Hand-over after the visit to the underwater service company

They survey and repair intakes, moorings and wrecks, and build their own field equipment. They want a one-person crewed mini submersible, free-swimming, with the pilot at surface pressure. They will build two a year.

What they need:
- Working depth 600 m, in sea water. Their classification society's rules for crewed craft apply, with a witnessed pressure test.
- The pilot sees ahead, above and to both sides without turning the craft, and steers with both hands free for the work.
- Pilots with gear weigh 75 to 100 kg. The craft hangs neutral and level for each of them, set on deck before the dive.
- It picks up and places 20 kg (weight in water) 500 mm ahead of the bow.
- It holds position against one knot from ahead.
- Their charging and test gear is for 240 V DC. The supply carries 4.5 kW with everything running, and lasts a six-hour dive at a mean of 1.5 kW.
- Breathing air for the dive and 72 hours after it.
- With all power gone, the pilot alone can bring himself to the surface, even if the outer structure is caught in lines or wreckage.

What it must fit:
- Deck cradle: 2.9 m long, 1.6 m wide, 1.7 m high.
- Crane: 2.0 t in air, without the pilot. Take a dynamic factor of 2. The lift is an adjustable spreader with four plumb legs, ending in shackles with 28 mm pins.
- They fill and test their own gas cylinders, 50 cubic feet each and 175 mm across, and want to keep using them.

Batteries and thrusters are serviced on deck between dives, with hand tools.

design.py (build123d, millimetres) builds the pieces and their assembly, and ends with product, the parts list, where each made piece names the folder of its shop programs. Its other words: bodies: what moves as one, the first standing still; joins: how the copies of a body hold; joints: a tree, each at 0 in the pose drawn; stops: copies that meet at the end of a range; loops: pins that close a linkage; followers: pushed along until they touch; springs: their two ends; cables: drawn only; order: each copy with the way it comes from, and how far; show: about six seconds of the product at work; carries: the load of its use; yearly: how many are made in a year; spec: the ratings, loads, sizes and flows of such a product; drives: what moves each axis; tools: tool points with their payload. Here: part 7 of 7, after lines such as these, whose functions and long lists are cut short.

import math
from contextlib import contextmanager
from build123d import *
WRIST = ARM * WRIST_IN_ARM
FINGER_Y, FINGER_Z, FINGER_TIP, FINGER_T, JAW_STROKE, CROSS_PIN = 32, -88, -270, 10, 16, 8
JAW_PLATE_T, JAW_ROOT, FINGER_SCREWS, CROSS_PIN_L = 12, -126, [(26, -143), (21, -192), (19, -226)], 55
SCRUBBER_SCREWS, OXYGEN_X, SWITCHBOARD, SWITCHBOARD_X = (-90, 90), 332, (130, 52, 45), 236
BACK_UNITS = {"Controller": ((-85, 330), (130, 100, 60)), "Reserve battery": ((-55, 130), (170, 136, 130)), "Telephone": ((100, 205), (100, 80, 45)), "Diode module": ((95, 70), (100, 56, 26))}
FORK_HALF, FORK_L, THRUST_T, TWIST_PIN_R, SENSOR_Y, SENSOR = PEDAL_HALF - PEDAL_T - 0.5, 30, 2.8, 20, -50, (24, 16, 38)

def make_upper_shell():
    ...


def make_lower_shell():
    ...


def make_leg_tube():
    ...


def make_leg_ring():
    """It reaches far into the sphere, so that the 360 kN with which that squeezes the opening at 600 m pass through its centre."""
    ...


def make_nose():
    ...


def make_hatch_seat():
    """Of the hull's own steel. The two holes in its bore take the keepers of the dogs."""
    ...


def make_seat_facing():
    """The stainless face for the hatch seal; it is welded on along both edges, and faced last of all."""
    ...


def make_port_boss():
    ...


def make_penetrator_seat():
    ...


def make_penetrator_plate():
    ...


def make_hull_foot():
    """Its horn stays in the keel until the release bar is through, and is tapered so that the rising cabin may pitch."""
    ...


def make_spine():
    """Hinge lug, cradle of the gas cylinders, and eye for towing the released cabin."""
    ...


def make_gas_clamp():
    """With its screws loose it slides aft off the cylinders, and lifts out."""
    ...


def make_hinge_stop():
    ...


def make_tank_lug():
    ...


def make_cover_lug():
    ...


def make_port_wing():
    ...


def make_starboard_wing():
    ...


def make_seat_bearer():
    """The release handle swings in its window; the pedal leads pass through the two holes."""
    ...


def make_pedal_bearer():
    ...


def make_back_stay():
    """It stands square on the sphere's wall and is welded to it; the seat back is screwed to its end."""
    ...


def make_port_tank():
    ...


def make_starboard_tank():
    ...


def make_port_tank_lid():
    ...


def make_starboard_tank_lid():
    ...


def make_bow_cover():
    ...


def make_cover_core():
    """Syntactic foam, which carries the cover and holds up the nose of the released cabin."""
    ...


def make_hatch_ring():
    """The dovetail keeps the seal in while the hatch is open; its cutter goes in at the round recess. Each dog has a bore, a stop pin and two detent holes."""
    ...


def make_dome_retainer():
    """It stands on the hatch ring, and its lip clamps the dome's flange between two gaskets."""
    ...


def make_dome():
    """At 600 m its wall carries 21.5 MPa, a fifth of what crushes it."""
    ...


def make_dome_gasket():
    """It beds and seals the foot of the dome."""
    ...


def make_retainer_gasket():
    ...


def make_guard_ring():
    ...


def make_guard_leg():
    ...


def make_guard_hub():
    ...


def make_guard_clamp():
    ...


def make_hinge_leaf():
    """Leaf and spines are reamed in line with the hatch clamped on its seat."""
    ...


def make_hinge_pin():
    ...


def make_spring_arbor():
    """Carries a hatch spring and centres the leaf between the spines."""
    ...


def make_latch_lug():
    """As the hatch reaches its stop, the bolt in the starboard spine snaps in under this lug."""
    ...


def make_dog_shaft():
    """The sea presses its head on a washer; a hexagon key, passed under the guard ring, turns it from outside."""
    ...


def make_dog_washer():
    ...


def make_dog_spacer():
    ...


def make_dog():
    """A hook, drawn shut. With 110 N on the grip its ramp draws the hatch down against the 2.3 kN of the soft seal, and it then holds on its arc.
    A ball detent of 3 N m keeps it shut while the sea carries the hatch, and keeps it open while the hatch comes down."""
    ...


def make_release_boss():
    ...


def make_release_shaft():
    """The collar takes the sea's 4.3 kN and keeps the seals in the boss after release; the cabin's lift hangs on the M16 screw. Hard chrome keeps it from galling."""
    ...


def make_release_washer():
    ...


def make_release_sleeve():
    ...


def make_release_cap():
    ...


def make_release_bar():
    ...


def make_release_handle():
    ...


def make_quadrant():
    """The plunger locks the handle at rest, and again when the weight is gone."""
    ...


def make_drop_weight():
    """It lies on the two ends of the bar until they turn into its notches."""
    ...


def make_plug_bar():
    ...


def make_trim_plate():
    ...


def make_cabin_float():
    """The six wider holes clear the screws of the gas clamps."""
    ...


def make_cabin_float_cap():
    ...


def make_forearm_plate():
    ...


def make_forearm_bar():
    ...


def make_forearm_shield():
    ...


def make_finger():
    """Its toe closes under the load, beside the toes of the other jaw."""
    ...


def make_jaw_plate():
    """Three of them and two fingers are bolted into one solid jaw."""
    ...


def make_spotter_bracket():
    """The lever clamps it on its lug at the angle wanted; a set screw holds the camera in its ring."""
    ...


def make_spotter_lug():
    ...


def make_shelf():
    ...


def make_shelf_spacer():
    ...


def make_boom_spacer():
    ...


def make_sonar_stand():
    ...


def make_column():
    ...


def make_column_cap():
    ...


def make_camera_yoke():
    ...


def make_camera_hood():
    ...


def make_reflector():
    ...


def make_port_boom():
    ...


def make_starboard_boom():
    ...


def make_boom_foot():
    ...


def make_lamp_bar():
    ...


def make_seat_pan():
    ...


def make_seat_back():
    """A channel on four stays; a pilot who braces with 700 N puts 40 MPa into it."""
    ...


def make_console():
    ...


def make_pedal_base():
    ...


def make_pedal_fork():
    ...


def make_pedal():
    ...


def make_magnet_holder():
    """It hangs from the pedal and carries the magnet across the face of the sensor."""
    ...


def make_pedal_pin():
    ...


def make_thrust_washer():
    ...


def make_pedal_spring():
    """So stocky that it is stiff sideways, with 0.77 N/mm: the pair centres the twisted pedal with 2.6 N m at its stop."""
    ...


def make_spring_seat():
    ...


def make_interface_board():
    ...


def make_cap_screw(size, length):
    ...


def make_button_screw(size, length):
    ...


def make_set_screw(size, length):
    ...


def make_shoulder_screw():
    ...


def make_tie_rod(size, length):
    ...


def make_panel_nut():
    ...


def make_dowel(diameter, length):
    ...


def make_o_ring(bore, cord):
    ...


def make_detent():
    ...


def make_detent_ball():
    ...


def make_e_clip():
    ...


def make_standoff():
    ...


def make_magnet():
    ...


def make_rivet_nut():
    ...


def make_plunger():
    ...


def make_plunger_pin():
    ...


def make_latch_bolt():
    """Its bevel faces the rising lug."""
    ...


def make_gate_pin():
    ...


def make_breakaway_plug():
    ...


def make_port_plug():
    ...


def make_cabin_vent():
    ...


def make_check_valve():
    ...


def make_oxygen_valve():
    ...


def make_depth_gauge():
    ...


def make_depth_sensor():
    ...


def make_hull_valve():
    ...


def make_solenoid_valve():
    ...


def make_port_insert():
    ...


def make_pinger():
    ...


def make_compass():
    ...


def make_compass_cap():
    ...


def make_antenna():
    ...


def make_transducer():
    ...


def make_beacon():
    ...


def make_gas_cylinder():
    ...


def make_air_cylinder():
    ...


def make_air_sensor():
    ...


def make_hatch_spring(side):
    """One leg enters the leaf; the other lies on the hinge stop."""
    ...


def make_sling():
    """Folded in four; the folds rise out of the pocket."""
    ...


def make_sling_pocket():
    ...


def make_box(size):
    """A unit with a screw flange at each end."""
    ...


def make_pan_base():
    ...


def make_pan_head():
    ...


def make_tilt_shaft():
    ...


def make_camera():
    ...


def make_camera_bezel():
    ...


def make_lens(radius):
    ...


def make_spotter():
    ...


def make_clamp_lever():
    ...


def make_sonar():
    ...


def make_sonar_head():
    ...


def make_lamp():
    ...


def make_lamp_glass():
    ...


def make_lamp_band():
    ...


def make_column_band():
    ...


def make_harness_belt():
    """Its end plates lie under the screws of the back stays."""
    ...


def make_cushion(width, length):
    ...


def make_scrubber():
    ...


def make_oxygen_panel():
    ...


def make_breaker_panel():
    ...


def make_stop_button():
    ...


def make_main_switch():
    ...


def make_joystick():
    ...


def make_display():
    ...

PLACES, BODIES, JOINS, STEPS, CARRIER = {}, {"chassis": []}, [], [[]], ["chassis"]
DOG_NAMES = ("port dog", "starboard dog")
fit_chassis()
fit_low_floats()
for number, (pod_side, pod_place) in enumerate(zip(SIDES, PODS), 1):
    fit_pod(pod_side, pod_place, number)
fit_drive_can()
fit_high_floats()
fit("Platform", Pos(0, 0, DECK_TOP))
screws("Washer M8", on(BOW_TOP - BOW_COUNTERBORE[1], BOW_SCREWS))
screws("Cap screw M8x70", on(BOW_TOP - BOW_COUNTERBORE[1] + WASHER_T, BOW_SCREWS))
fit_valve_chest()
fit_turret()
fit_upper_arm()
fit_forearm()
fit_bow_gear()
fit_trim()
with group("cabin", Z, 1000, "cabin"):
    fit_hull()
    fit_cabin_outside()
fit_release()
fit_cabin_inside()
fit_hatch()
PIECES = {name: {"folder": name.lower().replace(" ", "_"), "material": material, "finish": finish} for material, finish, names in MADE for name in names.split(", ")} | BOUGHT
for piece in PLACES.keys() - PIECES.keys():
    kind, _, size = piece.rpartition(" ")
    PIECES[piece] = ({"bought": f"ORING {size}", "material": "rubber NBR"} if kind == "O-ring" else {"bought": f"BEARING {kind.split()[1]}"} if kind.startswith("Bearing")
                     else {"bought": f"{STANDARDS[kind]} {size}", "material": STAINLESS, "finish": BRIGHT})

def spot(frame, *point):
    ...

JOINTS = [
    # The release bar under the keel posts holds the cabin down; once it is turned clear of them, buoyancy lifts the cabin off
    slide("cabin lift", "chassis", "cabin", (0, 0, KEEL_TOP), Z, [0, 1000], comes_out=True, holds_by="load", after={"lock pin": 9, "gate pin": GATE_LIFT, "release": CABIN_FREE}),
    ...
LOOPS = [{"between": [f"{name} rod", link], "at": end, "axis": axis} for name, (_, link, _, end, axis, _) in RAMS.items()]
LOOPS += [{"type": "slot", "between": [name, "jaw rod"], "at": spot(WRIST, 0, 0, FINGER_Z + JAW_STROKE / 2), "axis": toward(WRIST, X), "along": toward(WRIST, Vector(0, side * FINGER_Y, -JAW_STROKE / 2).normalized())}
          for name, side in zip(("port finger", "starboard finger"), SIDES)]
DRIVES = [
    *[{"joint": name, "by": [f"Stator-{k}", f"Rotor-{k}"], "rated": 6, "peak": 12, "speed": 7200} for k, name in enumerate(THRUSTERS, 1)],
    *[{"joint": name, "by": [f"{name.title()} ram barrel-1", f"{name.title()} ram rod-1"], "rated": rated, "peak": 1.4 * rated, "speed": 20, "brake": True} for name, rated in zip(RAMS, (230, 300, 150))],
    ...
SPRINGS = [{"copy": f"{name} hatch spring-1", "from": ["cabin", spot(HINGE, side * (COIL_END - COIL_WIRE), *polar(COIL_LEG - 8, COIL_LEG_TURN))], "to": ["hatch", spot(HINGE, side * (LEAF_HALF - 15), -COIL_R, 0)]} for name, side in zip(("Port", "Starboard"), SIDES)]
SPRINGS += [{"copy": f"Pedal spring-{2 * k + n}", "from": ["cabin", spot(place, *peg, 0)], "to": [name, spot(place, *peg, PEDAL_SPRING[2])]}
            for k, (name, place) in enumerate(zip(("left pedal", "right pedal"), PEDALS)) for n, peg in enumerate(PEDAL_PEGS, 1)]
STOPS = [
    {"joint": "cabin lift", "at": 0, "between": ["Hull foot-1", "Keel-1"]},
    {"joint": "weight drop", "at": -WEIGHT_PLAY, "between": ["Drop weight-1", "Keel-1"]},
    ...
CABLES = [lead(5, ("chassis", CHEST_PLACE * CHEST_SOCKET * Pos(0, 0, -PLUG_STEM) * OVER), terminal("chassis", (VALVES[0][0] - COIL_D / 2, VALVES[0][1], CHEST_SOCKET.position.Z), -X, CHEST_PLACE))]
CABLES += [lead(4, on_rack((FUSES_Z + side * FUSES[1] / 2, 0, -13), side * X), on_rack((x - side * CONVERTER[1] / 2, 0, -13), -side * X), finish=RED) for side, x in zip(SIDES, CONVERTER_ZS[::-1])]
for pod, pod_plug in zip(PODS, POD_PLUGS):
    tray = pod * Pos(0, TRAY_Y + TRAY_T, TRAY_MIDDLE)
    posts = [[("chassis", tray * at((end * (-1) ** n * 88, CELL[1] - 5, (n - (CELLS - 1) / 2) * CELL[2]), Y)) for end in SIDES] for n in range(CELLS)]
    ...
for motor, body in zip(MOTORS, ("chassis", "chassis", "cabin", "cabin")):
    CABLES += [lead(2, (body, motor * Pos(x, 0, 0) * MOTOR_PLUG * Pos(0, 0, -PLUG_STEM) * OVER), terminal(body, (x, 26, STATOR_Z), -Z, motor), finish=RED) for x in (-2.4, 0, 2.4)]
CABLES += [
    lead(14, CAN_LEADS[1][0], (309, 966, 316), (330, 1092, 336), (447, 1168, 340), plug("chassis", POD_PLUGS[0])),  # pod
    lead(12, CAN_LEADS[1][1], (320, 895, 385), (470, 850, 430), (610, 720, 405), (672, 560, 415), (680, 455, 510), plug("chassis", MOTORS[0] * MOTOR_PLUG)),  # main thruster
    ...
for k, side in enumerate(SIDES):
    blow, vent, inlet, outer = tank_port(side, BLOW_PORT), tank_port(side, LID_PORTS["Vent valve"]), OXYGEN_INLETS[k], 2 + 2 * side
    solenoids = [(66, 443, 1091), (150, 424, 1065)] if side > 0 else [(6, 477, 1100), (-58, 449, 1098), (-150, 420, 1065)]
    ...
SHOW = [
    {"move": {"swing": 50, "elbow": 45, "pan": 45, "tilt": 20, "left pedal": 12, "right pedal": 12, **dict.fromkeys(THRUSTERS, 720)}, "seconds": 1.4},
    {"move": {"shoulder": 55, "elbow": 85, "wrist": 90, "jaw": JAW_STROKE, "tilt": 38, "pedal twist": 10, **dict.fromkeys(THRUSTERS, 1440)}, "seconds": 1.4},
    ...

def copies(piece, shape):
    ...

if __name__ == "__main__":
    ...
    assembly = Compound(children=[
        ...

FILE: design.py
        *copies("Finger", make_finger()),  # Finger
        *copies("Jaw plate", make_jaw_plate()),  # Jaw plate
        *copies("Button screw M8x70", make_button_screw(8, 70)),  # Button screw M8x70
        *copies("Cross pin", make_dowel(CROSS_PIN, CROSS_PIN_L)),  # Cross pin
        *copies("Forearm plate", make_forearm_plate()),  # Forearm plate
        *copies("Forearm bar", make_forearm_bar()),  # Forearm bar
        *copies("Button screw M8x20", make_button_screw(8, 20)),  # Button screw M8x20
        *copies("Forearm shield", make_forearm_shield()),  # Forearm shield
        *copies("Shelf spacer", make_shelf_spacer()),  # Shelf spacer
        *copies("Boom spacer", make_boom_spacer()),  # Boom spacer
        *copies("Shelf", make_shelf()),  # Shelf
        *copies("Column", make_column()),  # Column
        *copies("Column cap", make_column_cap()),  # Column cap
        *copies("Starboard boom", make_starboard_boom()),  # Starboard boom
        *copies("Lamp bar", make_lamp_bar()),  # Lamp bar
        *copies("Spotter lug", make_spotter_lug()),  # Spotter lug
        *copies("Pan base", make_pan_base()),  # Pan base
        *copies("Pan head", make_pan_head()),  # Pan head
        *copies("Tilt shaft", make_tilt_shaft()),  # Tilt shaft
        *copies("Column band", make_column_band()),  # Column band
        *copies("Cap screw M6x20", make_cap_screw(6, 20)),  # Cap screw M6x20
        *copies("Sonar stand", make_sonar_stand()),  # Sonar stand
        *copies("Sonar", make_sonar()),  # Sonar
        *copies("Sonar head", make_sonar_head()),  # Sonar head
        *copies("Cap screw M8x75", make_cap_screw(8, 75)),  # Cap screw M8x75
        *copies("Spotter bracket", make_spotter_bracket()),  # Spotter bracket
        *copies("Spotter", make_spotter()),  # Spotter
        *copies("Spotter lens", make_lens(20)),  # Spotter lens
        *copies("Set screw M6x10", make_set_screw(6, 10)),  # Set screw M6x10
        *copies("Clamp lever", make_clamp_lever()),  # Clamp lever
        *copies("Button screw M8x45", make_button_screw(8, 45)),  # Button screw M8x45
        *copies("Cap screw M8x160", make_cap_screw(8, 160)),  # Cap screw M8x160
        *copies("Lamp", make_lamp()),  # Lamp
        *copies("Lamp glass", make_lamp_glass()),  # Lamp glass
        *copies("Lamp band", make_lamp_band()),  # Lamp band
        *copies("Reflector", make_reflector()),  # Reflector
        *copies("Button screw M4x8", make_button_screw(4, 8)),  # Button screw M4x8
        *copies("Camera yoke", make_camera_yoke()),  # Camera yoke
        *copies("Camera", make_camera()),  # Camera
        *copies("Camera bezel", make_camera_bezel()),  # Camera bezel
        *copies("Camera lens", make_lens(46)),  # Camera lens
        *copies("Camera hood", make_camera_hood()),  # Camera hood
        *copies("Set screw M6x20", make_set_screw(6, 20)),  # Set screw M6x20
        *copies("Button screw M6x12", make_button_screw(6, 12)),  # Button screw M6x12
        *copies("Boom foot", make_boom_foot()),  # Boom foot
        *copies("Port boom", make_port_boom()),  # Port boom
        *copies("Cap screw M8x90", make_cap_screw(8, 90)),  # Cap screw M8x90
        *copies("Tie rod M8x150", make_tie_rod(8, 150)),  # Tie rod M8x150
        *copies("Trim plate", make_trim_plate()),  # Trim plate
        *copies("Lower shell", make_lower_shell()),  # Lower shell
        *copies("Release boss", make_release_boss()),  # Release boss
        *copies("Hull foot", make_hull_foot()),  # Hull foot
        *copies("Seat bearer", make_seat_bearer()),  # Seat bearer
        *copies("Quadrant", make_quadrant()),  # Quadrant
        *copies("Upper shell", make_upper_shell()),  # Upper shell
        *copies("Back stay", make_back_stay()),  # Back stay
        *copies("Leg ring", make_leg_ring()),  # Leg ring
        *copies("Leg tube", make_leg_tube()),  # Leg tube
        *copies("Pedal bearer", make_pedal_bearer()),  # Pedal bearer
        *copies("Nose", make_nose()),  # Nose
        *copies("Hatch seat", make_hatch_seat()),  # Hatch seat
        *copies("Seat facing", make_seat_facing()),  # Seat facing
        *copies("Penetrator seat", make_penetrator_seat()),  # Penetrator seat
        *copies("Port boss", make_port_boss()),  # Port boss
        *copies("Spine", make_spine()),  # Spine
        *copies("Hinge stop", make_hinge_stop()),  # Hinge stop
        *copies("Plug bar", make_plug_bar()),  # Plug bar
        *copies("Port wing", make_port_wing()),  # Port wing
        *copies("Cover lug", make_cover_lug()),  # Cover lug
        *copies("Tank lug", make_tank_lug()),  # Tank lug
        *copies("Starboard wing", make_starboard_wing()),  # Starboard wing
        *copies("Penetrator plate", make_penetrator_plate()),  # Penetrator plate
        *copies("O-ring 119x3", make_o_ring(119, 3)),  # O-ring 119x3
        *copies("Depth sensor", make_depth_sensor()),  # Depth sensor
        *copies("Hull valve", make_hull_valve()),  # Hull valve
        *copies("Cabin vent", make_cabin_vent()),  # Cabin vent
        *copies("Port screen", make_hull_valve()),  # Port screen
        *copies("Check valve", make_check_valve()),  # Check valve
        *copies("Breakaway plug", make_breakaway_plug()),  # Breakaway plug
        *copies("Cover core", make_cover_core()),  # Cover core
        *copies("Bow cover", make_bow_cover()),  # Bow cover
        *copies("Port tank", make_port_tank()),  # Port tank
        *copies("Rivet nut", make_rivet_nut()),  # Rivet nut
        *copies("Port insert", make_port_insert()),  # Port insert
        *copies("Blow valve", make_solenoid_valve()),  # Blow valve
        *copies("Port tank lid", make_port_tank_lid()),  # Port tank lid
        *copies("Tank plug", make_port_plug()),  # Tank plug
        *copies("Vent valve", make_solenoid_valve()),  # Vent valve
        *copies("Pinger", make_pinger()),  # Pinger
        *copies("Transducer", make_transducer()),  # Transducer
        *copies("Starboard tank", make_starboard_tank()),  # Starboard tank
        *copies("Starboard tank lid", make_starboard_tank_lid()),  # Starboard tank lid
        *copies("Compass", make_compass()),  # Compass
        *copies("Compass cap", make_compass_cap()),  # Compass cap
        *copies("Antenna", make_antenna()),  # Antenna
        *copies("Lifting sling", make_sling()),  # Lifting sling
        *copies("Sling pocket", make_sling_pocket()),  # Sling pocket
        *copies("Air cylinder", make_air_cylinder()),  # Air cylinder
        *copies("Oxygen cylinder", make_gas_cylinder()),  # Oxygen cylinder
        *copies("Air sensor", make_air_sensor()),  # Air sensor
        *copies("Gas clamp", make_gas_clamp()),  # Gas clamp
        *copies("Cap screw M8x120", make_cap_screw(8, 120)),  # Cap screw M8x120
        *copies("Cap screw M8x65", make_cap_screw(8, 65)),  # Cap screw M8x65
        *copies("Cabin float", make_cabin_float()),  # Cabin float
        *copies("Cabin float cap", make_cabin_float_cap()),  # Cabin float cap
        *copies("Tie rod M8x315", make_tie_rod(8, 315)),  # Tie rod M8x315
        *copies("Drop weight", make_drop_weight()),  # Drop weight
        *copies("Release shaft", make_release_shaft()),  # Release shaft
        *copies("Release bar", make_release_bar()),  # Release bar
        *copies("Release washer", make_release_washer()),  # Release washer
        *copies("O-ring 25x3", make_o_ring(25, 3)),  # O-ring 25x3
        *copies("Release sleeve", make_release_sleeve()),  # Release sleeve
        *copies("Release handle", make_release_handle()),  # Release handle
        *copies("Release cap", make_release_cap()),  # Release cap
        *copies("Release screw", make_cap_screw(16, 35)),  # Release screw
        *copies("Plunger", make_plunger()),  # Plunger
        *copies("Plunger pin", make_plunger_pin()),  # Plunger pin
        *copies("Dowel 10x28", make_dowel(10, 28)),  # Dowel 10x28
        *copies("Gate pin", make_gate_pin()),  # Gate pin
        *copies("Pedal base", make_pedal_base()),  # Pedal base
        *copies("Spring seat", make_spring_seat()),  # Spring seat
        *copies("Pedal sensor", make_box(SENSOR)),  # Pedal sensor
        *copies("Thrust washer", make_thrust_washer()),  # Thrust washer
        *copies("Pedal fork", make_pedal_fork()),  # Pedal fork
        *copies("Pedal spring", make_pedal_spring()),  # Pedal spring
        *copies("Pedal", make_pedal()),  # Pedal
        *copies("Magnet holder", make_magnet_holder()),  # Magnet holder
        *copies("Button screw M4x12", make_button_screw(4, 12)),  # Button screw M4x12
        *copies("Pedal magnet", make_magnet()),  # Pedal magnet
        *copies("Pedal pin", make_pedal_pin()),  # Pedal pin
        *copies("E-clip", make_e_clip()),  # E-clip
        *copies("Dowel 6x12", make_dowel(6, 12)),  # Dowel 6x12
        *copies("Shoulder screw", make_shoulder_screw()),  # Shoulder screw
        *copies("Depth gauge", make_depth_gauge()),  # Depth gauge
        *copies("Oxygen valve", make_oxygen_valve()),  # Oxygen valve
        *copies("Console", make_console()),  # Console
        *copies("Breaker panel", make_breaker_panel()),  # Breaker panel
        *copies("Oxygen panel", make_oxygen_panel()),  # Oxygen panel
        *copies("Main switch", make_main_switch()),  # Main switch
        *copies("Panel nut", make_panel_nut()),  # Panel nut
        *copies("Display", make_display()),  # Display
        *copies("Scrubber", make_scrubber()),  # Scrubber
        *copies("Cabin monitor", make_box(SWITCHBOARD)),  # Cabin monitor
        *copies("Joystick", make_joystick()),  # Joystick
        *copies("Stop button", make_stop_button()),  # Stop button
        *copies("Seat pan", make_seat_pan()),  # Seat pan
        *copies("Seat back", make_seat_back()),  # Seat back
        *copies("Standoff", make_standoff()),  # Standoff
        *copies("Interface board", make_interface_board()),  # Interface board
        *copies("Cap screw M3x8", make_cap_screw(3, 8)),  # Cap screw M3x8
        *copies("Controller", make_box(BACK_UNITS["Controller"][1])),  # Controller
        *copies("Reserve battery", make_box(BACK_UNITS["Reserve battery"][1])),  # Reserve battery
        *copies("Telephone", make_box(BACK_UNITS["Telephone"][1])),  # Telephone
        *copies("Diode module", make_box(BACK_UNITS["Diode module"][1])),  # Diode module
        *copies("Back cushion", make_cushion(310, 400)),  # Back cushion
        *copies("Harness belt", make_harness_belt()),  # Harness belt
        *copies("Seat cushion", make_cushion(280, 270)),  # Seat cushion
        *copies("Hatch ring", make_hatch_ring()),  # Hatch ring
        *copies("Hinge leaf", make_hinge_leaf()),  # Hinge leaf
        *copies("Latch lug", make_latch_lug()),  # Latch lug
        *copies("O-ring 630x6", make_o_ring(630, 6)),  # O-ring 630x6
        *copies("Port hatch spring", make_hatch_spring(1)),  # Port hatch spring
        *copies("Spring arbor", make_spring_arbor()),  # Spring arbor
        *copies("Starboard hatch spring", make_hatch_spring(-1)),  # Starboard hatch spring
        *copies("Hinge pin", make_hinge_pin()),  # Hinge pin
        *copies("Hatch latch", make_plunger()),  # Hatch latch
        *copies("Latch bolt", make_latch_bolt()),  # Latch bolt
        *copies("Dog shaft", make_dog_shaft()),  # Dog shaft
        *copies("Dog washer", make_dog_washer()),  # Dog washer
        *copies("O-ring 14.5x2", make_o_ring(14.5, 2)),  # O-ring 14.5x2
        *copies("Dowel 6x32", make_dowel(6, 32)),  # Dowel 6x32
        *copies("Dog spacer", make_dog_spacer()),  # Dog spacer
        *copies("Dog", make_dog()),  # Dog
        *copies("Detent", make_detent()),  # Detent
        *copies("Detent ball", make_detent_ball()),  # Detent ball
        *copies("Dome gasket", make_dome_gasket()),  # Dome gasket
        *copies("Dome", make_dome()),  # Dome

        *copies("Retainer gasket", make_retainer_gasket()),  # Retainer gasket
        *copies("Dome retainer", make_dome_retainer()),  # Dome retainer
        *copies("Cap screw M6x55", make_cap_screw(6, 55)),  # Cap screw M6x55
        *copies("Guard ring", make_guard_ring()),  # Guard ring
        *copies("Guard leg", make_guard_leg()),  # Guard leg
        *copies("Guard hub", make_guard_hub()),  # Guard hub
        *copies("Guard clamp", make_guard_clamp()),  # Guard clamp
        *copies("Beacon", make_beacon()),  # Beacon
    ])

product = {
    "name": "One-person submersible",
    "yearly": 2,
    "pieces": PIECES,
    "bodies": BODIES,
    "joins": JOINS,
    "joints": JOINTS,
    "loops": LOOPS,
    "stops": STOPS,
    "followers": [{"joint": "weight drop", "between": ["Drop weight-1", "Release bar-1"], "toward": 1},
                  *[{"joint": f"{name} ball", "between": [f"Detent ball-{k}", "Hatch ring-1"], "toward": 1} for k, name in enumerate(DOG_NAMES, 1)]],
    "springs": SPRINGS,
    "drives": DRIVES,
    "tools": [{"on": "Finger-1", "at": spot(WRIST, 0, 0, FINGER_TIP + 20), "payload_kg": 20}],
    "cables": CABLES,
    "order": STEPS[0],
    "show": SHOW,
    "carries": [{"on": ["Seat pan-1"], "newtons": 1100}],
    "spec": {"size": [1520, 2440, 1520], "grams": 1814000, "volts": 240, "watts": 4500, "run_hours": 6},
}
